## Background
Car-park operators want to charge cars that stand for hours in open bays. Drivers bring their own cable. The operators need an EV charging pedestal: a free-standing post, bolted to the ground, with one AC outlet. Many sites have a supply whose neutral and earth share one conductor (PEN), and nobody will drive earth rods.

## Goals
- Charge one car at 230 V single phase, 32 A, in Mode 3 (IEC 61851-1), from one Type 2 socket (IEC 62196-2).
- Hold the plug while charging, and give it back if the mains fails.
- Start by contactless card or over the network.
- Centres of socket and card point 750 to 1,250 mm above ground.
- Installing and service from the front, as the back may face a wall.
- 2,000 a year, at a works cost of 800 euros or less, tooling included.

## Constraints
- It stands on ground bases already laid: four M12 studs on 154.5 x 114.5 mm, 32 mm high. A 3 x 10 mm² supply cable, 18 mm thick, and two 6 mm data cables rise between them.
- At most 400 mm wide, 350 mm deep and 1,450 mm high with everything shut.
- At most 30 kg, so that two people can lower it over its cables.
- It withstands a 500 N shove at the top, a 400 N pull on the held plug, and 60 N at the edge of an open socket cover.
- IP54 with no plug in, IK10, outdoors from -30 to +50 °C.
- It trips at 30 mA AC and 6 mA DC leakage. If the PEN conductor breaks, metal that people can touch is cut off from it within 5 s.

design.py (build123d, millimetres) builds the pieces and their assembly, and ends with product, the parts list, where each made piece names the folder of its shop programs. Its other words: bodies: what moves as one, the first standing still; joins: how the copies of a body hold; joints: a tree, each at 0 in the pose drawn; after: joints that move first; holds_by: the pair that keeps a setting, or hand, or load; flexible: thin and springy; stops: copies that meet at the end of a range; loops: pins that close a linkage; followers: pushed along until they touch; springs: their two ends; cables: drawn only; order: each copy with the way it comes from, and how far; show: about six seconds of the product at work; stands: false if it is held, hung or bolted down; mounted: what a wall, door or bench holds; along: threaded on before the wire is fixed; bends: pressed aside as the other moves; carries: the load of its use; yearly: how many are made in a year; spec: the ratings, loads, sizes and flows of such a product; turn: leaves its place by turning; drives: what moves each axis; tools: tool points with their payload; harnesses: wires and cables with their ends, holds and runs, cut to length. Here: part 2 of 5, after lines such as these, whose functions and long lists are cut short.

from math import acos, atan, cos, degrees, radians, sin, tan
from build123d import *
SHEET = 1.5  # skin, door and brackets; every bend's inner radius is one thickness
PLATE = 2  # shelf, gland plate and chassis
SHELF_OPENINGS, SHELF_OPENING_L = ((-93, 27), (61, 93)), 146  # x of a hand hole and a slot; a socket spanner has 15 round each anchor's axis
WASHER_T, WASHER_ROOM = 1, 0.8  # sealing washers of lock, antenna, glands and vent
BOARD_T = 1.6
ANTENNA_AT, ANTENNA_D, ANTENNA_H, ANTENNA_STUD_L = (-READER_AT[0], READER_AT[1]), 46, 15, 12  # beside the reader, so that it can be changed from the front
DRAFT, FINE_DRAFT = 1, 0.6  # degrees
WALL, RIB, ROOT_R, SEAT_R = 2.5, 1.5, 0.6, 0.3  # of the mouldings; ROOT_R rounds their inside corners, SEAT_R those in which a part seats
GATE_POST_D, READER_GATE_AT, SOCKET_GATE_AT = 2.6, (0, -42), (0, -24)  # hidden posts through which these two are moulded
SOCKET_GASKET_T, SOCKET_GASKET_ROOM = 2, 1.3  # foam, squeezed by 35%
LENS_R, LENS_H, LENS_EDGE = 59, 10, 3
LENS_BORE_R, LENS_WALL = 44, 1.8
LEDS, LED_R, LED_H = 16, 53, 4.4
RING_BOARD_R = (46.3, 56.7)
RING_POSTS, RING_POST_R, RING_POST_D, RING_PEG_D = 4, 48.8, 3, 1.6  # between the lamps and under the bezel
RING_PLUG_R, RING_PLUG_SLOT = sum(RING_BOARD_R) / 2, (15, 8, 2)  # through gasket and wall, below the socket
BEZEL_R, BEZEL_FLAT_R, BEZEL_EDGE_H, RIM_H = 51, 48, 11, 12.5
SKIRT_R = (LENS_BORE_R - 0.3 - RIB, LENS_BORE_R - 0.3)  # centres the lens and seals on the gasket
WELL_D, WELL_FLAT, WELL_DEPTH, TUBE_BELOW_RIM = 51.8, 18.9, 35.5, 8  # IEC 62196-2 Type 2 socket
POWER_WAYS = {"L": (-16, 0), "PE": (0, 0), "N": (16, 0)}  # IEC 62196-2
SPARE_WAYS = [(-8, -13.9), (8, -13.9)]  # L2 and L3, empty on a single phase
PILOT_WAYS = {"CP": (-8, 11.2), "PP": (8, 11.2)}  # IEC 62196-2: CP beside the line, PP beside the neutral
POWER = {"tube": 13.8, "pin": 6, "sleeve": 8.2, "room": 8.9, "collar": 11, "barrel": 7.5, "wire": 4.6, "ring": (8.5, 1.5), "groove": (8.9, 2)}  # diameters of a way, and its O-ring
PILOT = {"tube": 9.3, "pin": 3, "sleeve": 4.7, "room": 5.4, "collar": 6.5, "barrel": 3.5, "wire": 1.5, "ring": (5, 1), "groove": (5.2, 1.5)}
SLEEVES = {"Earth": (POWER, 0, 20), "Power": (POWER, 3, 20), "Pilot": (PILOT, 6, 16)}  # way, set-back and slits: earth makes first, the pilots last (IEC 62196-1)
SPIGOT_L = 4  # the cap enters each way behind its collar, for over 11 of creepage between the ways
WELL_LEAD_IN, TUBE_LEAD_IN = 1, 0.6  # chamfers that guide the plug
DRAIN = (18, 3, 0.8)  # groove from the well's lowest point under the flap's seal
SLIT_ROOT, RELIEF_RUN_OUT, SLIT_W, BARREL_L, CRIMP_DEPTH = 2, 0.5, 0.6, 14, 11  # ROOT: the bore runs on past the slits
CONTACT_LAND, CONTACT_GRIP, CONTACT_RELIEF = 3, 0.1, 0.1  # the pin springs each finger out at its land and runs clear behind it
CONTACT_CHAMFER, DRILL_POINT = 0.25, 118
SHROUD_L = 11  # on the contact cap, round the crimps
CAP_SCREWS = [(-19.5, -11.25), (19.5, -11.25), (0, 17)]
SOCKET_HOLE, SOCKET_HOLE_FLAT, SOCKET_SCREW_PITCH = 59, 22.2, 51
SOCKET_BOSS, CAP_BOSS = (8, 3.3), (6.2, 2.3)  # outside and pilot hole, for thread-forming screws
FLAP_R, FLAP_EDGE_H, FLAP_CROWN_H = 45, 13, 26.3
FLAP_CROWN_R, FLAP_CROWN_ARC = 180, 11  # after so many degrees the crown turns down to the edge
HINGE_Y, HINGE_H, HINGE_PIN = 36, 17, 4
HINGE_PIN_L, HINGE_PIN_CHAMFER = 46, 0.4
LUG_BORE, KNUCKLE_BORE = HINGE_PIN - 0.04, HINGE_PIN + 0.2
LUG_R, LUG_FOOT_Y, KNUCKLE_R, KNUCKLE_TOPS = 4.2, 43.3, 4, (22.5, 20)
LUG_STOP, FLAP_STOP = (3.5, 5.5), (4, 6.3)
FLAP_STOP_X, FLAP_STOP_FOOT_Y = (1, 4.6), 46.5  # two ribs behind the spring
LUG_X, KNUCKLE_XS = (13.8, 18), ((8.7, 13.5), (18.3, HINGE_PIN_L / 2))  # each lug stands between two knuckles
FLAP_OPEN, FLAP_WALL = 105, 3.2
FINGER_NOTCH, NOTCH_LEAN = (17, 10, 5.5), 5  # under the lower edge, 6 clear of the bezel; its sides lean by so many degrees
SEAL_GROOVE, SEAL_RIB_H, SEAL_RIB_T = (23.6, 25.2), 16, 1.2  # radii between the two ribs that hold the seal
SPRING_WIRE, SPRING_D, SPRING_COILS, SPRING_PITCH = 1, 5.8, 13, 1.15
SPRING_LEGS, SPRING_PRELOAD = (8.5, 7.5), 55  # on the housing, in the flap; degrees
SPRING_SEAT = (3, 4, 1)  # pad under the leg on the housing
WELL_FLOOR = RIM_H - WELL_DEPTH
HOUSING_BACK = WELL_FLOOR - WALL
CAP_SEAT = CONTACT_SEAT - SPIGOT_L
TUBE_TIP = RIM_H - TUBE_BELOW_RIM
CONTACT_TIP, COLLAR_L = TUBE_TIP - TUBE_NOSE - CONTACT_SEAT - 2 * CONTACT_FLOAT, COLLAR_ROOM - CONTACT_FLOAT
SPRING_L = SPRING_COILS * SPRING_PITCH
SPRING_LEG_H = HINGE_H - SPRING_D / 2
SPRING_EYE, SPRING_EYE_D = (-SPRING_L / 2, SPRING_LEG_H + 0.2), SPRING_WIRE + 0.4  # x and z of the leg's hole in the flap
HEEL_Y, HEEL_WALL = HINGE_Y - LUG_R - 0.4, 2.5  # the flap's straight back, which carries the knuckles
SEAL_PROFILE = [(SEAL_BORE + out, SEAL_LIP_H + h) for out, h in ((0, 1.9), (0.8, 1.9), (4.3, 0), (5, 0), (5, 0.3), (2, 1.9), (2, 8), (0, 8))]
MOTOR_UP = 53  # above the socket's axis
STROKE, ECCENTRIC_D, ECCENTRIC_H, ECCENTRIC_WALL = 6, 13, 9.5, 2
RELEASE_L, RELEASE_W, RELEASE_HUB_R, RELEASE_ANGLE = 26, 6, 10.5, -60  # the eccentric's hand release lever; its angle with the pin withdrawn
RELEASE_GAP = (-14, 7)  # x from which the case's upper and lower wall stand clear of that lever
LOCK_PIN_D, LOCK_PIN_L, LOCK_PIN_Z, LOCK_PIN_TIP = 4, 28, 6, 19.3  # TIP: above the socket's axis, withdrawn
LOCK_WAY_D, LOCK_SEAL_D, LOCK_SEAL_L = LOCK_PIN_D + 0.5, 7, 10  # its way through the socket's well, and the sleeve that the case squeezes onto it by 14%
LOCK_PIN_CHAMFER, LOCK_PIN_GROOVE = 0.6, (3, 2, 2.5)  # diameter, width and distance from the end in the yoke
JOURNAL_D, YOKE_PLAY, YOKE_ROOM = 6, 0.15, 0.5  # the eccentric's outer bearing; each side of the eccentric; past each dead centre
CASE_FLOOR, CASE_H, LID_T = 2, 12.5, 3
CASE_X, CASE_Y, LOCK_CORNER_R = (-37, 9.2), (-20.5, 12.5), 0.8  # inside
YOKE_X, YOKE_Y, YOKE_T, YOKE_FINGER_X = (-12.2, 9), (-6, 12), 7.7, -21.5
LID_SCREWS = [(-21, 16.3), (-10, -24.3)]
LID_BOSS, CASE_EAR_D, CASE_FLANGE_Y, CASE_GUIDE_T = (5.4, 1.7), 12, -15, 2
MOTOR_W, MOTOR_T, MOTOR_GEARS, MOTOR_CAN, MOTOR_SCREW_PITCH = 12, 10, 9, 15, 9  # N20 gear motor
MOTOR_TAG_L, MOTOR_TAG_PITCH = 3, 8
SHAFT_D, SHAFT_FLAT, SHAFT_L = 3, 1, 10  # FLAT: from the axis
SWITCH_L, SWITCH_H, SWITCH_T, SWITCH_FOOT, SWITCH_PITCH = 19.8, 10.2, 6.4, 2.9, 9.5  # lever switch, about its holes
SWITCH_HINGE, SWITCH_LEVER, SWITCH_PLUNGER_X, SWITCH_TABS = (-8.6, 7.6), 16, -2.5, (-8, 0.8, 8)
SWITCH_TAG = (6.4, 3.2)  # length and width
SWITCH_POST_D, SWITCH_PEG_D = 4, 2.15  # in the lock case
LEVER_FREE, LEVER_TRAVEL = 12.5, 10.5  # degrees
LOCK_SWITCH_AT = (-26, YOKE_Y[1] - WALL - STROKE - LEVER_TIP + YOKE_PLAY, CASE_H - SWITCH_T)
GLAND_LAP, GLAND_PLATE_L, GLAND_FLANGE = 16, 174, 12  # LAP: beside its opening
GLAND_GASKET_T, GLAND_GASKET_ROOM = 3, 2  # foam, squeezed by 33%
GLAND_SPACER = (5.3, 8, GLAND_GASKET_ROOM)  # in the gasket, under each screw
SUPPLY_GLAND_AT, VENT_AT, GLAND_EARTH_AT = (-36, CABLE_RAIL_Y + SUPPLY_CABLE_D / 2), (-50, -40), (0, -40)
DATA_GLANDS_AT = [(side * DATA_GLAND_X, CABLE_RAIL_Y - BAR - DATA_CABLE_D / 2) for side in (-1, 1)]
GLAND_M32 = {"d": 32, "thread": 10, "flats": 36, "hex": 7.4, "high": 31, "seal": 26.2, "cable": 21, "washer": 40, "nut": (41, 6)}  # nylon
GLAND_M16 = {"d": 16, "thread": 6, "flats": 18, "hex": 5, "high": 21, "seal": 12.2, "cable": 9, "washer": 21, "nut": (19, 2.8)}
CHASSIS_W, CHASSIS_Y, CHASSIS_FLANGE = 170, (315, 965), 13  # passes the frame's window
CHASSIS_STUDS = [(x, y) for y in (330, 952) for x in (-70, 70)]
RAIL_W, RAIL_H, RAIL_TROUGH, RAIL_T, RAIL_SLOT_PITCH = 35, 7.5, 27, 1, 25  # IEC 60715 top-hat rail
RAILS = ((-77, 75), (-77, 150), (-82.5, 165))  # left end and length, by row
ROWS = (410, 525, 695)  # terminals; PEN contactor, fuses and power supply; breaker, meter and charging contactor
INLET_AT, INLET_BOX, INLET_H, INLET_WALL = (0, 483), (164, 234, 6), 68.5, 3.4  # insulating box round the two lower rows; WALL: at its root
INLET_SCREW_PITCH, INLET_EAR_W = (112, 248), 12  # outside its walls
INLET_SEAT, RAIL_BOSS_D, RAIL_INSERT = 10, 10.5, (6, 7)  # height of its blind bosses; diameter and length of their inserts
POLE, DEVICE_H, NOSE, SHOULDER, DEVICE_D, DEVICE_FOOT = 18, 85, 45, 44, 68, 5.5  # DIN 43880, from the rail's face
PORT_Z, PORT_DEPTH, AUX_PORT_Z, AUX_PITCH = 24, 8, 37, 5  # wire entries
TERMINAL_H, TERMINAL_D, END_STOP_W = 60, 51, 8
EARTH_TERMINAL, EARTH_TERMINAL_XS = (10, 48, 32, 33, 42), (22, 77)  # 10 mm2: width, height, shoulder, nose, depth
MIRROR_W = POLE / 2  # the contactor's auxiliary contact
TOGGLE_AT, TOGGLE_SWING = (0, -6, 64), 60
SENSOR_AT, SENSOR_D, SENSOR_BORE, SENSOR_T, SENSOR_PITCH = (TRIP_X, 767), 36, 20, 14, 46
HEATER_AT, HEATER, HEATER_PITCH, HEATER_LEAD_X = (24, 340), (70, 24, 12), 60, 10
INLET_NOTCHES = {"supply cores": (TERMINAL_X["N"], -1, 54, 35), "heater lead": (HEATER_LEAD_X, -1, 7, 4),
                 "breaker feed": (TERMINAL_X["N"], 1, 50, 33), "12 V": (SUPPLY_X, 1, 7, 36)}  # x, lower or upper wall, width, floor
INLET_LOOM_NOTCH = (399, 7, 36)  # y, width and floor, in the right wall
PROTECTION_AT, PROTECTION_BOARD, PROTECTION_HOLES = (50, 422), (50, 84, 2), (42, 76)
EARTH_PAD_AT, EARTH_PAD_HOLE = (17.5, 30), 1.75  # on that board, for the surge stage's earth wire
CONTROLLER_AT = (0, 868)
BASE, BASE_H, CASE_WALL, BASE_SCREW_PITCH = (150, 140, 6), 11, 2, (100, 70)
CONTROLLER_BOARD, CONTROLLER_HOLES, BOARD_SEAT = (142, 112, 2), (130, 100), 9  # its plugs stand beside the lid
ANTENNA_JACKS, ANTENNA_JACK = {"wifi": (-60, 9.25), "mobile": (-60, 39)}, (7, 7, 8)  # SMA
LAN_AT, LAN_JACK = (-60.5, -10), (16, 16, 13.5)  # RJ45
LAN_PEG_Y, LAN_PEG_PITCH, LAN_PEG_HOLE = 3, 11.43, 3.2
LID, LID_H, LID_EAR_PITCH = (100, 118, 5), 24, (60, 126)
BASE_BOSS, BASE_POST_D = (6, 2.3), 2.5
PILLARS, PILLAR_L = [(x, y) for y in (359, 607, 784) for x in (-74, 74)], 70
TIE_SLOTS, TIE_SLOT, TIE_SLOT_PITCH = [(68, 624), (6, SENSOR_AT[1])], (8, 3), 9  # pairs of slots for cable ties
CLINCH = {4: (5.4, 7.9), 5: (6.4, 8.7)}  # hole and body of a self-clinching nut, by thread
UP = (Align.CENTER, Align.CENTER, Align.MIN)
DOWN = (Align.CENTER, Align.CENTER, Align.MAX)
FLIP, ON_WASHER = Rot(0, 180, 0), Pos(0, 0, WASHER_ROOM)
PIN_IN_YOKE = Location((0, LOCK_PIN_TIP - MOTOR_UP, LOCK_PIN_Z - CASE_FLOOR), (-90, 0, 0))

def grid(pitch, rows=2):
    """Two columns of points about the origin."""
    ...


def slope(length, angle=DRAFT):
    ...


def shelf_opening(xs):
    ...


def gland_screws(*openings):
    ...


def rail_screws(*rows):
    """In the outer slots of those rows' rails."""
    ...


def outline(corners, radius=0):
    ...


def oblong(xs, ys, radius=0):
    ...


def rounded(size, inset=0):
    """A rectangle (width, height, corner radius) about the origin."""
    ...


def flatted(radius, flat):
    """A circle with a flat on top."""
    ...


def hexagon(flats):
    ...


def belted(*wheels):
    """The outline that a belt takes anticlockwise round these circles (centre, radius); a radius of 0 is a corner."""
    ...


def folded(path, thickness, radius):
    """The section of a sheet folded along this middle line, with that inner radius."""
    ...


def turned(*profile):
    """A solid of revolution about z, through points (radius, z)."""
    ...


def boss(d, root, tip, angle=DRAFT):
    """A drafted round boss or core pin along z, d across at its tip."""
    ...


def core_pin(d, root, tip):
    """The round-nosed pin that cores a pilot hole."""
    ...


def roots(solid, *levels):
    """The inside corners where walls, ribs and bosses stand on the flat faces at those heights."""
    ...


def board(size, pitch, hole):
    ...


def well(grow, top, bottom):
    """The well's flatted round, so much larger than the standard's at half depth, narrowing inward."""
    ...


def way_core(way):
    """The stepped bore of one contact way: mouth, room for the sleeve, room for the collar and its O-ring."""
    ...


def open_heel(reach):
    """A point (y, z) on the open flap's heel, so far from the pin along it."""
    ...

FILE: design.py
def lug_outline():
    """A hinge lug, (y, z): round about the pin, with a flat shoulder that stops the flap's heel."""
    near, far = map(open_heel, LUG_STOP)
    return belted(((HINGE_Y - LUG_R - 0.2, BEZEL_EDGE_H), 0), ((LUG_FOOT_Y, BEZEL_EDGE_H), 0), (far, 0), (near, 0), ((HINGE_Y, HINGE_H), LUG_R))


def stop_outline():
    """A rib behind the spring, (y, z), which shares that load."""
    near, far = map(open_heel, FLAP_STOP)
    return outline([(near.X - 0.3, BEZEL_EDGE_H), (FLAP_STOP_FOOT_Y, BEZEL_EDGE_H), (far.X, far.Y), (near.X, near.Y)])


def hinge_leaves(profile, xs, widest):
    """Two leaves of this outline (y, z), between those distances from the middle, drafted both ways from that height."""
    lean = slope(HINGE_H, FINE_DRAFT)
    with BuildPart() as leaves:
        extrude(Plane.YZ * profile, HINGE_PIN_L)
        with BuildSketch(Plane.XZ.shift_origin((0, 0, widest))):
            Polygon((xs[0], 0), (xs[0] + lean, -HINGE_H), (xs[1] - lean, -HINGE_H), (xs[1], 0), (xs[1] - lean, HINGE_H), (xs[0] + lean, HINGE_H), align=None)
        extrude(amount=-BEZEL_R, mode=Mode.INTERSECT)
        mirror(about=Plane.YZ)
    return leaves.part


def make_socket_housing():
    ways = [(POWER, [*POWER_WAYS.values(), *SPARE_WAYS]), (PILOT, PILOT_WAYS.values())]
    skirt_draft = slope(LENS_H - SOCKET_GASKET_ROOM, FINE_DRAFT)
    with BuildPart() as housing:
        add(turned((0, LENS_H), (BEZEL_R, LENS_H), (BEZEL_R, BEZEL_EDGE_H), (BEZEL_FLAT_R, RIM_H), (0, RIM_H)))
        add(turned((SKIRT_R[0] + skirt_draft, SOCKET_GASKET_ROOM), (SKIRT_R[1] - skirt_draft, SOCKET_GASKET_ROOM), (SKIRT_R[1], LENS_H), (SKIRT_R[0], LENS_H)))
        add(well(WALL, LENS_H, HOUSING_BACK))
        add(well(0, RIM_H, WELL_FLOOR), mode=Mode.SUBTRACT)
        for way, places in ways:
            with Locations(*places):
                add(boss(way["tube"] - slope(TUBE_TIP - WELL_FLOOR, FINE_DRAFT), WELL_FLOOR, TUBE_TIP, FINE_DRAFT))
                add(boss(way["collar"] + 2 * RIB, HOUSING_BACK, CAP_SEAT))
        chamfer(housing.edges().filter_by_position(Axis.Z, TUBE_TIP - 0.1, TUBE_TIP + 0.1), TUBE_LEAD_IN)
        chamfer(housing.faces().sort_by(Axis.Z)[-1].inner_wires()[0].edges(), WELL_LEAD_IN)
        with Locations(*CAP_SCREWS):
            add(boss(CAP_BOSS[0], HOUSING_BACK, CAP_SEAT))
        with Locations(SOCKET_GATE_AT):
            add(boss(GATE_POST_D, HOUSING_BACK, CAP_SEAT, 2 * DRAFT))
        with GridLocations(SOCKET_SCREW_PITCH, SOCKET_SCREW_PITCH, 2, 2):  # they bear on the wall and limit the gasket's squeeze
            add(boss(SOCKET_BOSS[0], LENS_H, 0, FINE_DRAFT))
        seat = Pos(SPRING_L / 2, HINGE_Y + SPRING_LEGS[0] - SPRING_SEAT[1] / 2, RIM_H) * rounded(SPRING_SEAT)
        extrude(seat, SPRING_LEG_H - SPRING_WIRE / 2 - RIM_H, taper=DRAFT)
        add([hinge_leaves(lug_outline(), LUG_X, BEZEL_EDGE_H), hinge_leaves(stop_outline(), FLAP_STOP_X, BEZEL_EDGE_H)])
        lug_roots = housing.edges(Select.NEW)
        fillet([*lug_roots, *roots(housing, HOUSING_BACK, WELL_FLOOR, LENS_H, RIM_H)], ROOT_R)
        with BuildSketch(Plane.XY.offset(LENS_H)):  # ribs tie the four bosses to well and skirt
            with PolarLocations(WELL_D / 2 + WALL / 2, 4, 45):
                Rectangle(sum(SKIRT_R) / 2 - WELL_D / 2 - WALL / 2, RIB, align=(Align.MIN, Align.CENTER))
        extrude(amount=SOCKET_GASKET_T + 0.5 - LENS_H, taper=FINE_DRAFT)
        fillet(housing.edges(Select.NEW), RIB / 3)
        for way, places in ways:
            with Locations(*places):
                add(way_core(way), mode=Mode.SUBTRACT)
        with Locations(*CAP_SCREWS):
            add(core_pin(CAP_BOSS[1], CAP_SEAT, HOUSING_BACK), mode=Mode.SUBTRACT)
        with GridLocations(SOCKET_SCREW_PITCH, SOCKET_SCREW_PITCH, 2, 2):
            add(core_pin(SOCKET_BOSS[1], 0, RIM_H - RIB), mode=Mode.SUBTRACT)
        with BuildPart(mode=Mode.SUBTRACT) as drain:  # the well slopes outward with the side, and drains here
            with BuildSketch(Plane((0, -WELL_D / 2, RIM_H))):
                SlotOverall(*DRAIN[:2], rotation=90)
            extrude(amount=-DRAIN[2], taper=10 * DRAFT)
            fillet(drain.edges().group_by(Axis.Z)[0], ROOT_R)
        with Locations(Location((0, HINGE_Y, HINGE_H), (0, 90, 0))):
            Hole(LUG_BORE / 2)
        with Locations(Location((0, WELL_FLAT - 1, -SHEET - LOCK_PIN_Z), (-90, 0, 0))):  # way of the lock pin
            Cylinder(LOCK_WAY_D / 2, 2 * WALL, align=UP, mode=Mode.SUBTRACT)
    return housing.part


def contact(kind):
    """A sleeve slit into four spring fingers, with a grooved collar and a crimp barrel. The origin is the collar's rear face."""
    way, set_back, slit = SLEEVES[kind]
    tip, edge = CONTACT_TIP - set_back, CONTACT_CHAMFER
    sleeve, collar, barrel, pin, wire = (way[k] / 2 for k in ("sleeve", "collar", "barrel", "pin", "wire"))
    point = tan(radians(90 - DRILL_POINT / 2))
    land, relief, floor = pin - CONTACT_GRIP, pin + CONTACT_RELIEF, tip - slit - SLIT_ROOT
    with BuildPart() as part:
        add(turned((0, CRIMP_DEPTH - BARREL_L + wire * point), (wire, CRIMP_DEPTH - BARREL_L), (wire, -BARREL_L), (barrel - edge, -BARREL_L), (barrel, edge - BARREL_L), (barrel, 0),
                   (collar, 0), (collar, COLLAR_L), (sleeve, COLLAR_L), (sleeve, tip - edge), (sleeve - edge, tip),
                   (pin + edge, tip), (land, tip - edge - CONTACT_GRIP), (land, tip - CONTACT_LAND), (relief, tip - CONTACT_LAND),
                   (relief, floor + RELIEF_RUN_OUT), (land, floor + RELIEF_RUN_OUT), (land, floor), (0, floor - land * point)))
        with Locations((0, 0, (COLLAR_L - way["groove"][1]) / 2)):
            add(make_sleeve(way["groove"][0], way["tube"], way["groove"][1]), mode=Mode.SUBTRACT)
        with Locations(Location((0, 0, tip)), Location((0, 0, tip), (0, 0, 90))):
            Box(way["collar"], SLIT_W, slit, align=DOWN, mode=Mode.SUBTRACT)
    return part.part


def make_earth_contact():
    return contact("Earth")


def make_power_contact():
    return contact("Power")


def make_pilot_contact():
    return contact("Pilot")


def make_contact_cap():
    """Its spigots trap the contacts' collars deep in their ways; it keeps the plugs in the two empty ways, and shrouds the crimps."""
    with BuildPart() as cap:
        extrude(flatted(WELL_D / 2 + 2, WELL_FLAT + 2.5), -WALL)
        for way, places in ((POWER, POWER_WAYS.values()), (PILOT, PILOT_WAYS.values())):
            with Locations(*places):
                add(boss(way["barrel"] + 3.4, -WALL, -WALL - SHROUD_L))
                add(boss(way["collar"] + 0.1, 0, SPIGOT_L, FINE_DRAFT))
                add(boss(way["barrel"] + 0.3, SPIGOT_L, -WALL - SHROUD_L, FINE_DRAFT), mode=Mode.SUBTRACT)
        fillet(roots(cap, -WALL), ROOT_R)
        fillet(roots(cap, 0), SEAT_R)
        with Locations(*CAP_SCREWS):
            Hole(3.3 / 2)
        with Locations(SOCKET_GATE_AT):  # clears the housing's gate
            Hole(GATE_POST_D / 2 + 0.7)
    return cap.part


def dome(inset):
    """The flap's crowned form with its straight heel, so far inside its skin."""
    with BuildPart() as solid:
        with BuildSketch(Plane.XZ):
            with BuildLine():
                crown = CenterArc((0, FLAP_CROWN_H - FLAP_CROWN_R), FLAP_CROWN_R - inset, 90, -FLAP_CROWN_ARC)
                TangentArc(crown @ 1, (FLAP_R - inset, FLAP_EDGE_H), tangent=crown % 1)
                Polyline((FLAP_R - inset, FLAP_EDGE_H), (0, FLAP_EDGE_H), crown @ 0)
            make_face()
        revolve(axis=Axis.Z)
        split(bisect_by=Plane((0, HEEL_Y - HEEL_WALL * inset / FLAP_WALL, FLAP_EDGE_H), z_dir=(0, -1, -tan(radians(DRAFT)))))
    return solid.part


def finger_notch():
    width, deep, high = FINGER_NOTCH
    with BuildPart() as notch:
        with BuildSketch(Plane((0, -FLAP_R, FLAP_EDGE_H + high))):
            Rectangle(width, 2 * deep)
        extrude(amount=-2 * high, taper=-NOTCH_LEAN)
    return notch.part


def make_flap():
    rib_draft = slope(FLAP_CROWN_H - SEAL_RIB_H)
    arm_root = HEEL_Y - HEEL_WALL / 2
    with BuildPart() as flap:
        add(dome(0))
        with BuildPart(mode=Mode.SUBTRACT) as room:  # hollow, but for the ribs that hold the seal
            add(dome(FLAP_WALL))
            for inner in (SEAL_GROOVE[0] - SEAL_RIB_T, SEAL_GROOVE[1]):
                outer = inner + SEAL_RIB_T
                add(turned((inner, SEAL_RIB_H), (outer, SEAL_RIB_H), (outer + rib_draft, FLAP_CROWN_H), (inner - rib_draft, FLAP_CROWN_H)), mode=Mode.SUBTRACT)
            heel = room.faces().sort_by(Axis.Y)[-1].edges().filter_by(GeomType.LINE, reverse=True)
            rib = room.edges().filter_by(GeomType.CIRCLE).filter_by(lambda edge: edge.radius < HEEL_Y and edge.center().Z > HINGE_H)
            fillet(heel + rib, ROOT_R)
        for xs, top in zip(KNUCKLE_XS, KNUCKLE_TOPS):
            add(hinge_leaves(belted(((arm_root, FLAP_EDGE_H), 0), ((HINGE_Y, HINGE_H), KNUCKLE_R), ((arm_root, top), 0)), xs, HINGE_H))
            fillet(flap.edges(Select.NEW).filter_by_position(Axis.Z, FLAP_EDGE_H + 1, FLAP_CROWN_H), ROOT_R)
        with Locations(Location((0, HINGE_Y, HINGE_H), (0, 90, 0))):
            Hole(KNUCKLE_BORE / 2)
        with Locations(Location((SPRING_EYE[0], HEEL_Y, SPRING_EYE[1]), (90, 0, 0))):  # for the spring's leg
            Cylinder(SPRING_EYE_D / 2, 2 * HEEL_WALL + 1, mode=Mode.SUBTRACT)
        with BuildPart(mode=Mode.SUBTRACT) as notch:
            add(finger_notch())
            fillet(notch.edges().group_by(Axis.Z)[-1].filter_by(Axis.Y), 2 * ROOT_R)
    return flap.part


def make_flap_seal():
    """A collar pressed into the flap's groove, with a lip that lies on the bezel."""
    with BuildPart() as seal:
        add(turned(*SEAL_PROFILE))
    return seal.part


def make_flap_pin():
    """Knurled where it sits in the front lug."""
    with BuildPart() as pin:
        Cylinder(HINGE_PIN / 2, HINGE_PIN_L, align=UP)
        chamfer(pin.edges().filter_by(GeomType.CIRCLE), HINGE_PIN_CHAMFER)
    return pin.part


def make_flap_spring():
    """Torsion spring along z; opening the flap winds it tighter."""
    with BuildPart() as spring:
        with BuildLine() as wire:
            coil = Helix(SPRING_PITCH, SPRING_L, SPRING_D / 2)
            first = Line(coil @ 0 - (0, SPRING_LEGS[0]), coil @ 0)
            Line(coil @ 1, coil @ 1 + (0, SPRING_LEGS[1]))
        with BuildSketch(Plane(first @ 0, z_dir=first % 0)):
            Circle(SPRING_WIRE / 2)
        sweep(path=wire.wire())
    return spring.part


def make_light_lens():
    top, board_top = LENS_H - LENS_WALL, SOCKET_GASKET_T + BOARD_T
    lean = slope(LENS_H - SOCKET_GASKET_ROOM)
    with BuildPart() as lens:
        with BuildSketch(Plane.XZ) as section:
            Polygon((LENS_BORE_R - lean, SOCKET_GASKET_ROOM), (LENS_BORE_R + LENS_WALL - lean, SOCKET_GASKET_ROOM), (LENS_BORE_R + LENS_WALL, top), (LENS_R - LENS_WALL - lean, top),
                    (LENS_R - LENS_WALL, SOCKET_GASKET_ROOM), (LENS_R, SOCKET_GASKET_ROOM), (LENS_R - lean, LENS_H), (LENS_BORE_R, LENS_H), align=None)
            for corner, radius in (((LENS_R, LENS_H), LENS_EDGE), ((LENS_R - LENS_WALL, top), LENS_EDGE - LENS_WALL), ((LENS_BORE_R, LENS_H), LENS_WALL), ((LENS_BORE_R + LENS_WALL, top), 0.4 * LENS_WALL)):
                fillet(section.vertices().sort_by_distance(corner)[0], radius)
        revolve(axis=Axis.Z)
        with PolarLocations(RING_POST_R, RING_POSTS, 180 / LEDS):  # posts hold the board down on the gasket, pegs locate it
            add(boss(RING_POST_D, top, board_top))
            add(boss(RING_PEG_D, board_top, SOCKET_GASKET_ROOM))
        fillet(roots(lens, top), ROOT_R)
        fillet(roots(lens, board_top), SEAT_R)
    return lens.part


def make_ring_board():
    with BuildPart() as pcb:
        with BuildSketch():
            Circle(RING_BOARD_R[1])
            Circle(RING_BOARD_R[0], mode=Mode.SUBTRACT)
            with PolarLocations(RING_POST_R, RING_POSTS, 180 / LEDS):
                Circle(RING_PEG_D / 2 + 0.3, mode=Mode.SUBTRACT)
        extrude(amount=BOARD_T)
    return pcb.part


def make_ring_led():
    """5050 RGB lamp with a domed lens."""
    with BuildPart() as led:
        Cylinder(2.2, LED_H, align=UP)
        fillet(led.edges().group_by(Axis.Z)[-1], 2)
        Box(5, 5, 1.6, align=UP)
    return led.part


def make_socket_gasket():
    with BuildPart() as gasket:
        with BuildSketch():
            Circle(LENS_R)
            Circle(SKIRT_R[0] - 1, mode=Mode.SUBTRACT)
            with PolarLocations(RING_POST_R, RING_POSTS, 180 / LEDS):  # clear of the lens's pegs
                Circle(RING_POST_D / 2, mode=Mode.SUBTRACT)
            with Locations((0, -RING_PLUG_R)):
                add(rounded(RING_PLUG_SLOT), mode=Mode.SUBTRACT)
        extrude(amount=SOCKET_GASKET_T)
    return gasket.part


# ---- Plug lock: half a turn of an eccentric moves a yoke and its pin from one dead centre to the other.
def lock_outline(grow):
    return oblong((CASE_X[0] - grow, CASE_X[1] + grow), (CASE_Y[0] - grow, CASE_Y[1] + grow), grow + LOCK_CORNER_R)


def make_lock_case():
    ear_y, slot = SOCKET_SCREW_PITCH / 2 - MOTOR_UP, LOCK_PIN_D / 2 + 0.15
    ear_l, deep = CASE_FLANGE_Y - ear_y + CASE_EAR_D / 2, CASE_H - CASE_FLOOR
    with BuildPart() as case:
        extrude(lock_outline(WALL), CASE_H, taper=FINE_DRAFT)
        with BuildSketch():  # flange, held by the socket's two upper screws
            add(oblong((-SOCKET_SCREW_PITCH / 2, SOCKET_SCREW_PITCH / 2), (SOCKET_HOLE_FLAT - MOTOR_UP, CASE_FLANGE_Y)))
            with Locations((0, CASE_FLANGE_Y - ear_l / 2)), GridLocations(SOCKET_SCREW_PITCH, 0, 2, 1):
                SlotOverall(ear_l, CASE_EAR_D, rotation=90)
            with Locations((0, ear_y)), GridLocations(SOCKET_SCREW_PITCH, 0, 2, 1):
                Circle(4.5 / 2, mode=Mode.SUBTRACT)
        extrude(amount=CASE_FLOOR)
        fillet(roots(case, CASE_FLOOR), ROOT_R)
        with Locations(*LID_SCREWS):
            add(boss(LID_BOSS[0], 0, CASE_H, FINE_DRAFT))
            add(core_pin(LID_BOSS[1], CASE_H, CASE_FLOOR), mode=Mode.SUBTRACT)
        with BuildPart(mode=Mode.SUBTRACT) as room:
            with BuildSketch(Plane.XY.offset(CASE_FLOOR)) as floor:
                add(oblong(CASE_X, CASE_Y))
                add(oblong((YOKE_X[0] - 0.2 - CASE_GUIDE_T, YOKE_X[0] - 0.2), (CASE_Y[0], YOKE_Y[1] - WALL - STROKE - 1)), mode=Mode.SUBTRACT)  # the yoke's guide
                fillet(floor.vertices(), LOCK_CORNER_R)
            extrude(amount=deep, taper=-FINE_DRAFT)
            with Locations(LOCK_SWITCH_AT[:2]), GridLocations(SWITCH_PITCH, 0, 2, 1):  # the switch sits on two shouldered pegs
                add(boss(SWITCH_POST_D, CASE_FLOOR, LOCK_SWITCH_AT[2]), mode=Mode.SUBTRACT)
                add(boss(SWITCH_PEG_D, LOCK_SWITCH_AT[2], CASE_H - 1, FINE_DRAFT), mode=Mode.SUBTRACT)
            fillet(room.edges().group_by(Axis.Z)[0], ROOT_R)
        with BuildSketch(Plane.XZ.offset(-CASE_Y[0] - 1)):  # the pin's slot, open to the lid
            with Locations((0, LOCK_PIN_Z)):
                Circle(slot)
            Polygon((-slot, LOCK_PIN_Z), (slot, LOCK_PIN_Z), (slot + 0.2, CASE_H), (-slot - 0.2, CASE_H), align=None)
        extrude(amount=WALL + 2, mode=Mode.SUBTRACT)
        with BuildSketch(Plane.XY.offset(CASE_FLOOR + YOKE_T)):  # the release lever swings under the lid
            add(oblong((RELEASE_GAP[0], RELEASE_L), (CASE_Y[1] - 1, RELEASE_L)))
            add(oblong((RELEASE_GAP[1], RELEASE_L), (-RELEASE_L, RELEASE_L)))
        extrude(amount=LID_T, taper=-DRAFT, mode=Mode.SUBTRACT)
        add(boss(JOURNAL_D + 0.4, CASE_FLOOR, 0, FINE_DRAFT), mode=Mode.SUBTRACT)
    return case.part


def make_lock_lid():
    """Carries the motor; its sleeve houses the open gears."""
    with BuildPart() as lid:
        with BuildSketch():
            add(lock_outline(WALL))
            with Locations(*LID_SCREWS):
                Circle(3)
                Circle(2.4 / 2, mode=Mode.SUBTRACT)
            with Locations((LOCK_SWITCH_AT[0], CASE_Y[0] + 4.5)):  # for the switch's wires
                RectangleRounded(SWITCH_L, 8, 2, mode=Mode.SUBTRACT)
        extrude(amount=LID_T)
        extrude(Pos(0, 0, LID_T) * rounded((MOTOR_W + 4.8, MOTOR_T + 4.8, 2)), MOTOR_GEARS + 3, taper=DRAFT)
        fillet(roots(lid, LID_T), ROOT_R)
        extrude(Pos(0, 0, LID_T + MOTOR_GEARS + 3) * rounded((MOTOR_W + 0.8, MOTOR_T + 0.8, 0.6)), -MOTOR_GEARS - 3, taper=DRAFT, mode=Mode.SUBTRACT)
        Hole(4.2 / 2)
        with Locations(FLIP), GridLocations(MOTOR_SCREW_PITCH, 0, 2, 1):
            CounterBoreHole(1.8 / 2, 3.4 / 2, LID_T / 2, LID_T)
    return lid.part


def make_lock_pin():
    """The yoke is moulded into its groove."""
    groove, width, collar = LOCK_PIN_GROOVE
    with BuildPart() as pin:
        Cylinder(LOCK_PIN_D / 2, LOCK_PIN_L, align=UP)
        chamfer(pin.edges().filter_by(GeomType.CIRCLE), LOCK_PIN_CHAMFER)
        with Locations((0, 0, LOCK_PIN_L - collar - width)):
            add(make_sleeve(groove, 2 * LOCK_PIN_D, width), mode=Mode.SUBTRACT)
    return pin.part


def make_lock_yoke():
    reach = ECCENTRIC_D / 2 + YOKE_PLAY
    nose, half = CASE_Y[0] + STROKE + YOKE_ROOM, LOCK_PIN_D / 2 + 2
    corners = [(YOKE_X[0], YOKE_Y[0]), (-half, YOKE_Y[0]), (-half, nose), (half, nose), (half, YOKE_Y[0]), (YOKE_X[1], YOKE_Y[0]),
               (YOKE_X[1], YOKE_Y[1]), (YOKE_FINGER_X, YOKE_Y[1]), (YOKE_FINGER_X, YOKE_Y[1] - WALL), (YOKE_X[0], YOKE_Y[1] - WALL)]
    with BuildPart() as yoke:
        extrude(outline(corners, LOCK_CORNER_R), YOKE_T, taper=FINE_DRAFT)
        fillet(yoke.edges().group_by(Axis.Z)[0], ROOT_R)  # clears the case's inside corners
        window = oblong((-reach - STROKE / 2 - 0.1, reach), (STROKE / 2 - reach, STROKE / 2 + reach), 2)  # open to one side only: its other side stops the motor
        extrude(Pos(0, 0, YOKE_T) * window, -YOKE_T, taper=FINE_DRAFT, mode=Mode.SUBTRACT)
        with Locations(PIN_IN_YOKE):
            add(make_lock_pin(), mode=Mode.SUBTRACT)
    return yoke.part

def make_lock_eccentric():
    """Greased. With the door open, a finger on its lever turns the spur gears back and frees the plug."""
    deep = ECCENTRIC_H - ECCENTRIC_WALL
    with BuildPart() as eccentric:
        with Locations((0, STROKE / 2)):
            add(boss(ECCENTRIC_D - 2 * slope(ECCENTRIC_H, FINE_DRAFT), ECCENTRIC_H, 0, FINE_DRAFT))
        with BuildSketch(Plane.XY.offset(ECCENTRIC_H)) as lever:
            Circle(RELEASE_HUB_R)
            with PolarLocations(RELEASE_L / 2, 1, RELEASE_ANGLE):
                SlotOverall(RELEASE_L, RELEASE_W)
            fillet(lever.vertices().sort_by_distance(Vector(RELEASE_HUB_R, 0).rotate(Axis.Z, RELEASE_ANGLE))[:2], RELEASE_W / 3)
        extrude(amount=-ECCENTRIC_WALL, taper=DRAFT)
        with BuildSketch() as pocket:  # cored out round the hub
            with Locations((0, STROKE / 2)):
                Circle(ECCENTRIC_D / 2 - ECCENTRIC_WALL)
            Circle(SHAFT_D / 2 + ECCENTRIC_WALL, mode=Mode.SUBTRACT)
            fillet(pocket.vertices().group_by(Axis.Y)[0], LOCK_CORNER_R)
        extrude(amount=deep, taper=DRAFT, mode=Mode.SUBTRACT)
        fillet(roots(eccentric, deep), SEAT_R)
        add(boss(JOURNAL_D, 0, -CASE_FLOOR, FINE_DRAFT))
        fillet(roots(eccentric, 0), SEAT_R)
        extrude(flatted(SHAFT_D / 2 + 0.05, SHAFT_FLAT + 0.05), ECCENTRIC_H, both=True, mode=Mode.SUBTRACT)  # slides onto the shaft, whose flat drives it
        add(boss(SHAFT_D + 0.3, -CASE_FLOOR, ECCENTRIC_WALL), mode=Mode.SUBTRACT)  # relieved beyond the shaft's end
    return eccentric.part


def make_lock_motor():
    """N20 gear motor: its front lies on z = 0 and the shaft points to +z."""
    with BuildPart() as motor:
        Box(MOTOR_W, MOTOR_T, MOTOR_GEARS, align=DOWN)
        with Locations((0, 0, -2)):  # open between the gearbox's plates
            Box(MOTOR_W - 3, MOTOR_T, MOTOR_GEARS - 3, align=DOWN, mode=Mode.SUBTRACT)
        with Locations((-1.5, -1.8, 1 - MOTOR_GEARS)):
            Cylinder(2.9, 3, align=UP)
        Cylinder(2, 0.8, align=UP)
        Cylinder(SHAFT_D / 2 + 0.03, 4, mode=Mode.SUBTRACT)
        with GridLocations(MOTOR_SCREW_PITCH, 0, 2, 1):
            Cylinder(1.6 / 2, 4.4, mode=Mode.SUBTRACT)
        with BuildSketch(Plane.XY.offset(-MOTOR_GEARS)):
            Circle(MOTOR_W / 2 - 0.05)
            Rectangle(MOTOR_W, MOTOR_T, mode=Mode.INTERSECT)
        extrude(amount=-MOTOR_CAN)
        with Locations((0, 0, -MOTOR_GEARS - MOTOR_CAN)):
            Cylinder(2.5, 1, align=DOWN)
            with GridLocations(MOTOR_TAG_PITCH, 0, 2, 1):  # terminals
                Box(0.4, 1.8, MOTOR_TAG_L, align=DOWN)
    return motor.part


def make_lock_motor_shaft():
    with BuildPart() as shaft:
        add(turned((0, -4.5), (3.5, -4.5), (3.5, -2.1), (SHAFT_D / 2, -2.1), (SHAFT_D / 2, 1), (0, 1)))
        extrude(flatted(SHAFT_D / 2, SHAFT_FLAT), SHAFT_L)
    return shaft.part


def make_switch_case():
    """Lever microswitch: a broad side lies on z = 0, the lever at +y, the terminals at -y."""
    top = SWITCH_H - SWITCH_FOOT
    with BuildPart() as case:
        extrude(oblong((-SWITCH_L / 2, SWITCH_L / 2), (-SWITCH_FOOT, top), 0.4), SWITCH_T)
        with GridLocations(SWITCH_PITCH, 0, 2, 1):
            Hole(2.35 / 2)
        with Locations((SWITCH_PLUNGER_X, top - 1.4, SWITCH_T / 2)):
            Box(2.9, 2.8, 2.1, mode=Mode.SUBTRACT)
        with Locations((*SWITCH_HINGE, SWITCH_T / 2)):
            Cylinder(0.65, 3.8, mode=Mode.SUBTRACT)
        with Locations(*[(x, -SWITCH_FOOT - SWITCH_TAG[0] / 2, SWITCH_T / 2) for x in SWITCH_TABS]):
            Box(0.5, *SWITCH_TAG)
    return case.part


def make_switch_lever():
    """At rest, about its hinge."""
    reach = SWITCH_PLUNGER_X - SWITCH_HINGE[0]
    with BuildPart() as lever:
        Cylinder(0.6, 3.6)
        Box(SWITCH_LEVER, 0.3, 3.6, rotation=(0, 0, LEVER_FREE), align=(Align.MIN, Align.CENTER, Align.CENTER))
        with Locations(Location((reach, slope(reach, LEVER_FREE) - 0.1, 0), (90, 0, 0))):  # the plunger follows the lever
            Cylinder(1, 2.5, align=UP)
    return lever.part


# ---- Gland plates.
def gland_plate(xs, holes):
    """Covers that opening. Its ends are folded up, so that they stay flat on the gasket between the screws."""
    half = (GLAND_PLATE_L - PLATE) / 2
    with BuildPart() as plate:
        with BuildSketch(Plane.YZ.offset(xs[0] - GLAND_LAP)):
            add(folded([(-half, GLAND_FLANGE), (-half, PLATE / 2), (half, PLATE / 2), (half, GLAND_FLANGE)], PLATE, PLATE))
        extrude(amount=xs[1] - xs[0] + 2 * GLAND_LAP)
        for d, places in ((5.5, gland_screws(xs)), *holes):
            with Locations(*places):
                Hole(d / 2)
    return plate.part


def make_gland_plate():
    return gland_plate(SHELF_OPENINGS[0], ((GLAND_M32["d"] + 0.3, [SUPPLY_GLAND_AT]), (GLAND_M16["d"] + 0.3, DATA_GLANDS_AT[:1]), (12.3, [VENT_AT]), (6, [GLAND_EARTH_AT])))


def make_data_gland_plate():
    return gland_plate(SHELF_OPENINGS[1], [(GLAND_M16["d"] + 0.3, DATA_GLANDS_AT[1:])])


def make_gland_gasket():
    with BuildPart() as gasket:
        with BuildSketch():
            RectangleRounded(2 * (SHELF_OPENINGS[1][1] + GLAND_LAP), GLAND_PLATE_L - 4 * PLATE, 2)
            for xs in SHELF_OPENINGS:
                add(shelf_opening(xs), mode=Mode.SUBTRACT)
            with Locations(*gland_screws(*SHELF_OPENINGS)):
                Circle(GLAND_SPACER[1] / 2, mode=Mode.SUBTRACT)
        extrude(amount=GLAND_GASKET_T)
    return gasket.part


def make_gland_body(size):
    """With its dome nut tightened. The hexagon seats on z = 0, the thread points to -z."""
    r, high, mouth = 0.48 * size["flats"], size["high"], size["cable"] / 2 + 0.5
    with BuildPart() as body:
        add(turned((0, -size["thread"]), (size["d"] / 2, -size["thread"]), (size["d"] / 2, 0), (r, 0), (r, high), (0, high)))
        fillet(body.edges().group_by(Axis.Z)[-1], r - mouth - 0.5)
        extrude(hexagon(size["flats"]), size["hex"])
        extrude(Pos(0, 0, size["hex"] + 1) * hexagon(size["flats"]), 0.6 * high - size["hex"])
        Hole(mouth)
        with Locations((0, 0, high / 2)):
            Cylinder(size["seal"] / 2, high / 3, align=UP, mode=Mode.SUBTRACT)
    return body.part


def make_gland_seal(size, cable):
    """Closed on its cable."""
    return make_sleeve(cable, size["seal"], size["high"] / 3)


def make_vent():
    """Membrane vent M12: the head seats on z = 0."""
    with BuildPart() as vent:
        extrude(hexagon(17), 3)
        add(turned((0, -8), (6, -8), (6, 0), (8, 0), (8, 6), (7, 7), (0, 7)))
        Cylinder(3.5, 8, align=DOWN, mode=Mode.SUBTRACT)
        with Locations((0, 0, 4.2)), PolarLocations(8, 6):
            Box(3, 4, 1.5, mode=Mode.SUBTRACT)
    return vent.part


def make_antenna():
    """Puck on an M12 stud; its sealing washer seats on z = 0."""
    with BuildPart() as antenna:
        add(turned((0, -ANTENNA_STUD_L), (6, -ANTENNA_STUD_L), (6, WASHER_ROOM), (ANTENNA_D / 2, WASHER_ROOM), (ANTENNA_D / 2 - 1, ANTENNA_H), (0, ANTENNA_H)))
        fillet(antenna.edges().group_by(Axis.Z)[-1], 6)
    return antenna.part


# ---- Chassis and switchgear.
def m4_nut_places():
    """Clinch nuts for the shield's pillars, the controller, the inlet box, the heater and the leakage sensor."""
    return [*PILLARS, *[(at[0] + x, at[1] + y) for at, pitch in ((CONTROLLER_AT, BASE_SCREW_PITCH), (INLET_AT, INLET_SCREW_PITCH)) for x, y in grid(pitch)],
            *[(HEATER_AT[0] + side * HEATER_PITCH / 2, HEATER_AT[1]) for side in (-1, 1)], *[(SENSOR_AT[0], SENSOR_AT[1] + side * SENSOR_PITCH / 2) for side in (-1, 1)]]


def protection_screws():
    return [(PROTECTION_AT[0] + x, PROTECTION_AT[1] + y) for x, y in grid(PROTECTION_HOLES)]


def channel(width, depth, thickness, radius):
    """A channel's section: the web's outer face at 0, the legs down."""
    half = (width - thickness) / 2
    return folded([(-half, -depth), (-half, -thickness / 2), (half, -thickness / 2), (half, -depth)], thickness, radius)


def make_chassis_plate():
    """The origin is the middle of its face's lower edge."""
    with BuildPart() as plate:
        with BuildSketch(Plane.XZ):
            add(channel(CHASSIS_W, CHASSIS_FLANGE, PLATE, PLATE))
        extrude(amount=CHASSIS_Y[0] - CHASSIS_Y[1])
        with BuildSketch(Plane((0, -CHASSIS_Y[0], 0))):
            for d, places in ((8, CHASSIS_STUDS), (CLINCH[5][0], rail_screws(2)), (CLINCH[4][0], m4_nut_places())):
                with Locations(*places):
                    Circle(d / 2)
            with Locations(*TIE_SLOTS), GridLocations(0, TIE_SLOT_PITCH, 1, 2):
                SlotOverall(*TIE_SLOT)
        extrude(amount=-PLATE, mode=Mode.SUBTRACT)
    return plate.part


def wire_notch(width, floor):
    """Open to the inlet box's rim, so that wires are laid in from the front."""
    top = INLET_H + 2 * WALL
    mouth = width / 2 + slope(top - floor)
    return outline([(-width / 2, floor), (width / 2, floor), (mouth, top), (-mouth, top)], WALL)


def make_inlet_box():
    """The second insulation round all that stays live while the PEN contactor is open. No metal passes through it, and the touch shield is its lid."""
    on_chassis = Pos(-INLET_AT[0], -INLET_AT[1])
    with BuildPart() as box:
        extrude(rounded(INLET_BOX), INLET_H, taper=FINE_DRAFT)
        with BuildSketch():
            with GridLocations(INLET_SCREW_PITCH[0], 0, 2, 1):
                SlotCenterToCenter(INLET_SCREW_PITCH[1], INLET_EAR_W, rotation=90)
            with Locations(*grid(INLET_SCREW_PITCH)):
                Circle(5.5 / 2, mode=Mode.SUBTRACT)  # with room for the plastic to grow
        extrude(amount=WALL)
        fillet(roots(box, WALL), ROOT_R)
        with BuildPart(mode=Mode.SUBTRACT) as room:
            extrude(Pos(0, 0, WALL) * rounded(INLET_BOX, INLET_WALL), INLET_H, taper=-DRAFT)
            fillet(room.edges().group_by(Axis.Z)[0], WALL / 2)
        with Locations(on_chassis), Locations(*rail_screws(0, 1)):
            add(boss(RAIL_BOSS_D, WALL, INLET_SEAT))
            add(turned((0, INLET_SEAT), (RAIL_INSERT[0] / 2, INLET_SEAT), (RAIL_INSERT[0] / 2, CASE_WALL + ROOT_R), (RAIL_INSERT[0] / 2 - ROOT_R, CASE_WALL), (0, CASE_WALL)), mode=Mode.SUBTRACT)
        with Locations(on_chassis), Locations(*protection_screws()):
            add(boss(BASE_BOSS[0], WALL, INLET_SEAT))
            add(core_pin(BASE_BOSS[1], INLET_SEAT, CASE_WALL), mode=Mode.SUBTRACT)
        with BuildSketch(Plane(on_chassis).offset(INLET_SEAT)):  # ribs under the rails take the push of a screwdriver
            for (left, length), y in zip(RAILS[:2], ROWS):
                with Locations((left + length / 2, y)), GridLocations(RAIL_SLOT_PITCH, 0, length // RAIL_SLOT_PITCH - 1, 1):
                    SlotOverall(RAIL_TROUGH, RIB, rotation=90)
        extrude(amount=WALL - INLET_SEAT, taper=-DRAFT)
        floor = box.faces().filter_by(Plane.XY).filter_by_position(Axis.Z, WALL - 0.1, WALL + 0.1).sort_by(SortBy.AREA)[-1]
        fillet([edge for foot in floor.inner_wires() for edge in foot.edges()], ROOT_R)
        for x, side, *notch in INLET_NOTCHES.values():
            extrude(Pos(x, side * INLET_BOX[1] / 2) * (Plane.XZ * wire_notch(*notch)), INLET_WALL + 1, both=True, mode=Mode.SUBTRACT)
        y, *notch = INLET_LOOM_NOTCH
        extrude(on_chassis * Pos(INLET_BOX[0] / 2, y) * (Plane.YZ * wire_notch(*notch)), INLET_WALL + 1, both=True, mode=Mode.SUBTRACT)
    return box.part


def make_rail(length):
    """IEC 60715 top-hat rail, from x = 0."""
    web, low, high = (RAIL_TROUGH - RAIL_T) / 2, RAIL_T / 2, RAIL_H - RAIL_T / 2
    with BuildPart() as rail:
        with BuildSketch(Plane.YZ):
            add(folded([(-RAIL_W / 2, high), (-web, high), (-web, low), (web, low), (web, high), (RAIL_W / 2, high)], RAIL_T, 0.5))
        extrude(amount=length)
        with BuildSketch():
            with Locations((length / 2, 0)), GridLocations(RAIL_SLOT_PITCH, 0, length // RAIL_SLOT_PITCH, 1):
                SlotOverall(15, 5.3)
        extrude(amount=RAIL_T, mode=Mode.SUBTRACT)
    return rail.part


def rail_block(width, height, shoulder, nose, depth):
    """A case with a foot for the IEC 60715 rail, whose face is z = 0."""
    with BuildPart() as block:
        with BuildSketch(Plane.YZ):
            add(oblong((-height / 2, height / 2), (-DEVICE_FOOT, shoulder), 1.5))
            add(oblong((-nose / 2, nose / 2), (0, depth), 1.5))
            Rectangle(RAIL_W - 3, DEVICE_FOOT, align=(Align.CENTER, Align.MAX), mode=Mode.SUBTRACT)
            Rectangle(RAIL_W + 0.2, RAIL_T + 0.2, align=(Align.CENTER, Align.MAX), mode=Mode.SUBTRACT)
        extrude(amount=width / 2, both=True)
    return block.part


def screw_well(d):
    """The recess over a terminal screw, with the cross of its head."""
    with BuildPart() as recess:
        Cylinder(d / 2, 4, align=DOWN)
        for turn in (0, 90):
            Box(0.6 * d, 0.15 * d, 5.5, rotation=(0, 0, turn), align=DOWN)
    return recess.part


def modular_device(poles, aux=0, twin=False):
    """A DIN 43880 device with a wire entry above and below each pole, and so many small entries on top. Twin: each upper terminal has a second clamp."""
    with BuildPart() as device:
        add(rail_block(poles * POLE, DEVICE_H, SHOULDER, NOSE, DEVICE_D))
        with Locations((0, 0, PORT_Z)), GridLocations(POLE, DEVICE_H, poles, 2):
            Box(POLE / 2, 2 * PORT_DEPTH, POLE / 2, mode=Mode.SUBTRACT)
        with Locations((0, 0, SHOULDER)), GridLocations(POLE, DEVICE_H - 3 * PORT_DEPTH, poles, 2):
            add(screw_well(7), mode=Mode.SUBTRACT)
        if aux:
            with Locations((0, DEVICE_H / 2, AUX_PORT_Z)), GridLocations(AUX_PITCH, 0, aux, 1):
                Box(3.5, PORT_DEPTH, 3.5, mode=Mode.SUBTRACT)
        if twin:
            with Locations((0, DEVICE_H / 2, AUX_PORT_Z)), GridLocations(POLE, 0, poles, 1):
                Box(POLE / 2, PORT_DEPTH, 7, mode=Mode.SUBTRACT)
    return device.part


def make_breaker_case():
    with BuildPart() as case:
        add(modular_device(2))
        with Locations(TOGGLE_AT):
            Cylinder(6.1, 2 * POLE - 7.8, rotation=(0, 90, 0), mode=Mode.SUBTRACT)
            Box(2 * POLE - 7.8, 10, 6, align=UP, mode=Mode.SUBTRACT)
        with Locations((POLE / 2, 14, DEVICE_D)):  # test button
            Box(9, 6, 1.5, align=UP)
    return case.part


def make_breaker_toggle():
    with BuildPart() as toggle:
        with BuildSketch(Plane.YZ):
            Circle(6)
            add(oblong((-2, 2), (0, 16), 1))
        extrude(amount=POLE - 4, both=True)
    return toggle.part


def make_pen_contactor():
    """Line, neutral and earth on one armature, which its springs hold open; the earth pole closes first and opens last."""
    with BuildPart() as contactor:
        add(modular_device(3, twin=True))
        with Locations((POLE, -DEVICE_H / 2, AUX_PORT_Z)), GridLocations(AUX_PITCH, 0, 2, 1):  # coil
            Box(3.5, PORT_DEPTH, 3.5, mode=Mode.SUBTRACT)
        with Locations((0, 0, DEVICE_D)):  # position flag
            Box(8, 4, 2, mode=Mode.SUBTRACT)
    return contactor.part


def make_shunt_trip():
    """Its coil unlatches the breaker's mechanism, and is then cut off by a contact of its own."""
    with BuildPart() as trip:
        add(rail_block(POLE, DEVICE_H, SHOULDER, NOSE, DEVICE_D))
        with Locations((0, DEVICE_H / 2, AUX_PORT_Z)), GridLocations(AUX_PITCH, 0, 2, 1):
            Box(3.5, PORT_DEPTH, 3.5, mode=Mode.SUBTRACT)
        with Locations((0, (DEVICE_H + NOSE) / 4, SHOULDER)), GridLocations(PORT_DEPTH, 0, 2, 1):
            add(screw_well(5), mode=Mode.SUBTRACT)
        with Locations((0, 0, DEVICE_D)):  # trip flag
            Box(8, 4, 2, mode=Mode.SUBTRACT)
    return trip.part


def make_energy_meter():
    with BuildPart() as meter:
        add(modular_device(2, aux=3))
        with Locations((0, 8, DEVICE_D)):  # display
            Box(28, 16, 2, mode=Mode.SUBTRACT)
        with Locations((0, -12, DEVICE_D)), GridLocations(16, 0, 2, 1):
            Cylinder(3, 1, align=UP)
    return meter.part


def make_contactor():
    with BuildPart() as contactor:
        add(modular_device(2, aux=2))
        with Locations((0, 0, DEVICE_D)):  # position flag
            Box(8, 4, 2, mode=Mode.SUBTRACT)
    return contactor.part


def make_mirror_contact():
    """Beside the contactor, whose armature works it; it closes only when both poles are open."""
    with BuildPart() as block:
        add(rail_block(MIRROR_W, DEVICE_H, SHOULDER, NOSE, DEVICE_D))
        with Locations(*[(0, DEVICE_H / 2, z) for z in (PORT_Z, AUX_PORT_Z)]):
            Box(3.5, PORT_DEPTH, 3.5, mode=Mode.SUBTRACT)
        with Locations((0, (DEVICE_H + NOSE) / 4, SHOULDER)), GridLocations(0, PORT_DEPTH, 1, 2):
            add(screw_well(5), mode=Mode.SUBTRACT)
    return block.part


def make_fuse_holder():
    with BuildPart() as holder:
        add(modular_device(1))
        with Locations((0, 14, DEVICE_D)):  # grip of the fuse carrier
            Box(POLE - 4, 6, 4, align=UP)
    return holder.part


def make_power_supply():
    with BuildPart() as supply:
        add(modular_device(2))
        with Locations((0, 0, 9)), GridLocations(4, DEVICE_H, 7, 2):  # vents
            Box(1.6, 3, 12, mode=Mode.SUBTRACT)
    return supply.part


def make_terminal():
    """Feed-through terminal with a small tap on top."""
    with BuildPart() as terminal:
        add(rail_block(POLE, TERMINAL_H, SHOULDER, NOSE, TERMINAL_D))
        with Locations((0, 0, PORT_Z)), GridLocations(0, TERMINAL_H, 1, 2):
            Box(12, 2 * PORT_DEPTH, 13, mode=Mode.SUBTRACT)
        with Locations((0, TERMINAL_H / 2, AUX_PORT_Z)):
            Box(4, PORT_DEPTH, 4, mode=Mode.SUBTRACT)
        with Locations((0, 0, TERMINAL_D)), GridLocations(0, 26, 1, 2):
            add(screw_well(9), mode=Mode.SUBTRACT)
    return terminal.part


def make_earth_terminal():
    """Its middle screw clamps its metal foot to the rail."""
    _, height, _, nose, depth = EARTH_TERMINAL
    with BuildPart() as terminal:
        add(rail_block(*EARTH_TERMINAL))
        with Locations((0, 0, PORT_Z)), GridLocations(0, height, 1, 2):
            Box(8, 2 * PORT_DEPTH, 9, mode=Mode.SUBTRACT)
        with Locations((0, 0, depth)), GridLocations(0, nose / 3, 1, 3):
            add(screw_well(6), mode=Mode.SUBTRACT)
    return terminal.part


def make_end_stop():
    with BuildPart() as stop:
        add(rail_block(END_STOP_W, NOSE, 18, 20, 30))
        with Locations((0, 0, 30)):
            add(screw_well(5), mode=Mode.SUBTRACT)
    return stop.part


def make_leakage_sensor():
    """A potted ring core about x, on a foot."""
    with BuildPart() as sensor:
        Box(SENSOR_T, SENSOR_PITCH + 10, CASE_WALL, align=UP)
        with GridLocations(0, SENSOR_PITCH, 1, 2):
            Hole(4.5 / 2)
        with BuildSketch(Plane.YZ):
            Rectangle(SENSOR_D, RAIL_H + PORT_Z, align=(Align.CENTER, Align.MIN))
            with Locations((0, RAIL_H + PORT_Z)):
                Circle(SENSOR_D / 2)
                Circle(SENSOR_BORE / 2, mode=Mode.SUBTRACT)
        extrude(amount=SENSOR_T / 2, both=True)
    return sensor.part


def make_panel_heater():
    """A PTC element in a finned aluminium body."""
    with BuildPart() as heater:
        Box(HEATER[0], HEATER[1], CASE_WALL, align=UP)
        with GridLocations(HEATER_PITCH, 0, 2, 1):
            Hole(4.5 / 2)
        Box(HEATER_PITCH - 12, HEATER[1], HEATER[2], align=UP)
        with Locations((0, 0, HEATER[2])), GridLocations(0, 4.4, 1, 5):
            Box(HEATER[0], 2.4, 5, align=DOWN, mode=Mode.SUBTRACT)
    return heater.part


def make_protection_board():
    with BuildPart() as pcb:
        add(board(PROTECTION_BOARD, PROTECTION_HOLES, 3.2))
        with Locations(EARTH_PAD_AT):
            Hole(EARTH_PAD_HOLE / 2)
    return pcb.part


def make_controller_board():
    with BuildPart() as pcb:
        add(board(CONTROLLER_BOARD, CONTROLLER_HOLES, 3.2))
        with Locations(Pos(*LAN_AT) * Pos(0, LAN_PEG_Y)), GridLocations(LAN_PEG_PITCH, 0, 2, 1):
            Hole(LAN_PEG_HOLE / 2)
        for size, places in ((LAN_JACK, [LAN_AT]), (ANTENNA_JACK, ANTENNA_JACKS.values())):  # the upright jacks, soldered on with the other parts
            with Locations(*[(*at, BOARD_T) for at in places]):
                Box(*size, align=UP)
    return pcb.part


def make_controller_base():
    with BuildPart() as base:
        extrude(Pos(0, 0, BASE_H) * rounded(BASE), -BASE_H, taper=DRAFT)
        fillet(base.edges().group_by(Axis.Z)[0], 1.5 * CASE_WALL)
        with BuildPart(mode=Mode.SUBTRACT) as room:
            extrude(Pos(0, 0, BASE_H) * rounded(BASE, CASE_WALL), CASE_WALL - BASE_H, taper=DRAFT)
            fillet(room.edges().group_by(Axis.Z)[0], CASE_WALL / 2)
        for pitch, top in ((CONTROLLER_HOLES, BOARD_SEAT), (LID_EAR_PITCH, BASE_H)):
            with Locations(*grid(pitch)):
                add(boss(BASE_BOSS[0], CASE_WALL, top))
                add(core_pin(BASE_BOSS[1], top, CASE_WALL - 0.5), mode=Mode.SUBTRACT)
        with GridLocations(CONTROLLER_BOARD[0] - 4, CONTROLLER_HOLES[1] / 3, 2, 2):  # posts under the rows of plugs
            add(boss(BASE_POST_D, CASE_WALL, BOARD_SEAT))
        fillet([edge for edge in roots(base, CASE_WALL) if edge.is_closed], ROOT_R)
        with Locations(*grid(BASE_SCREW_PITCH)):
            Hole(4.5 / 2)
    return base.part
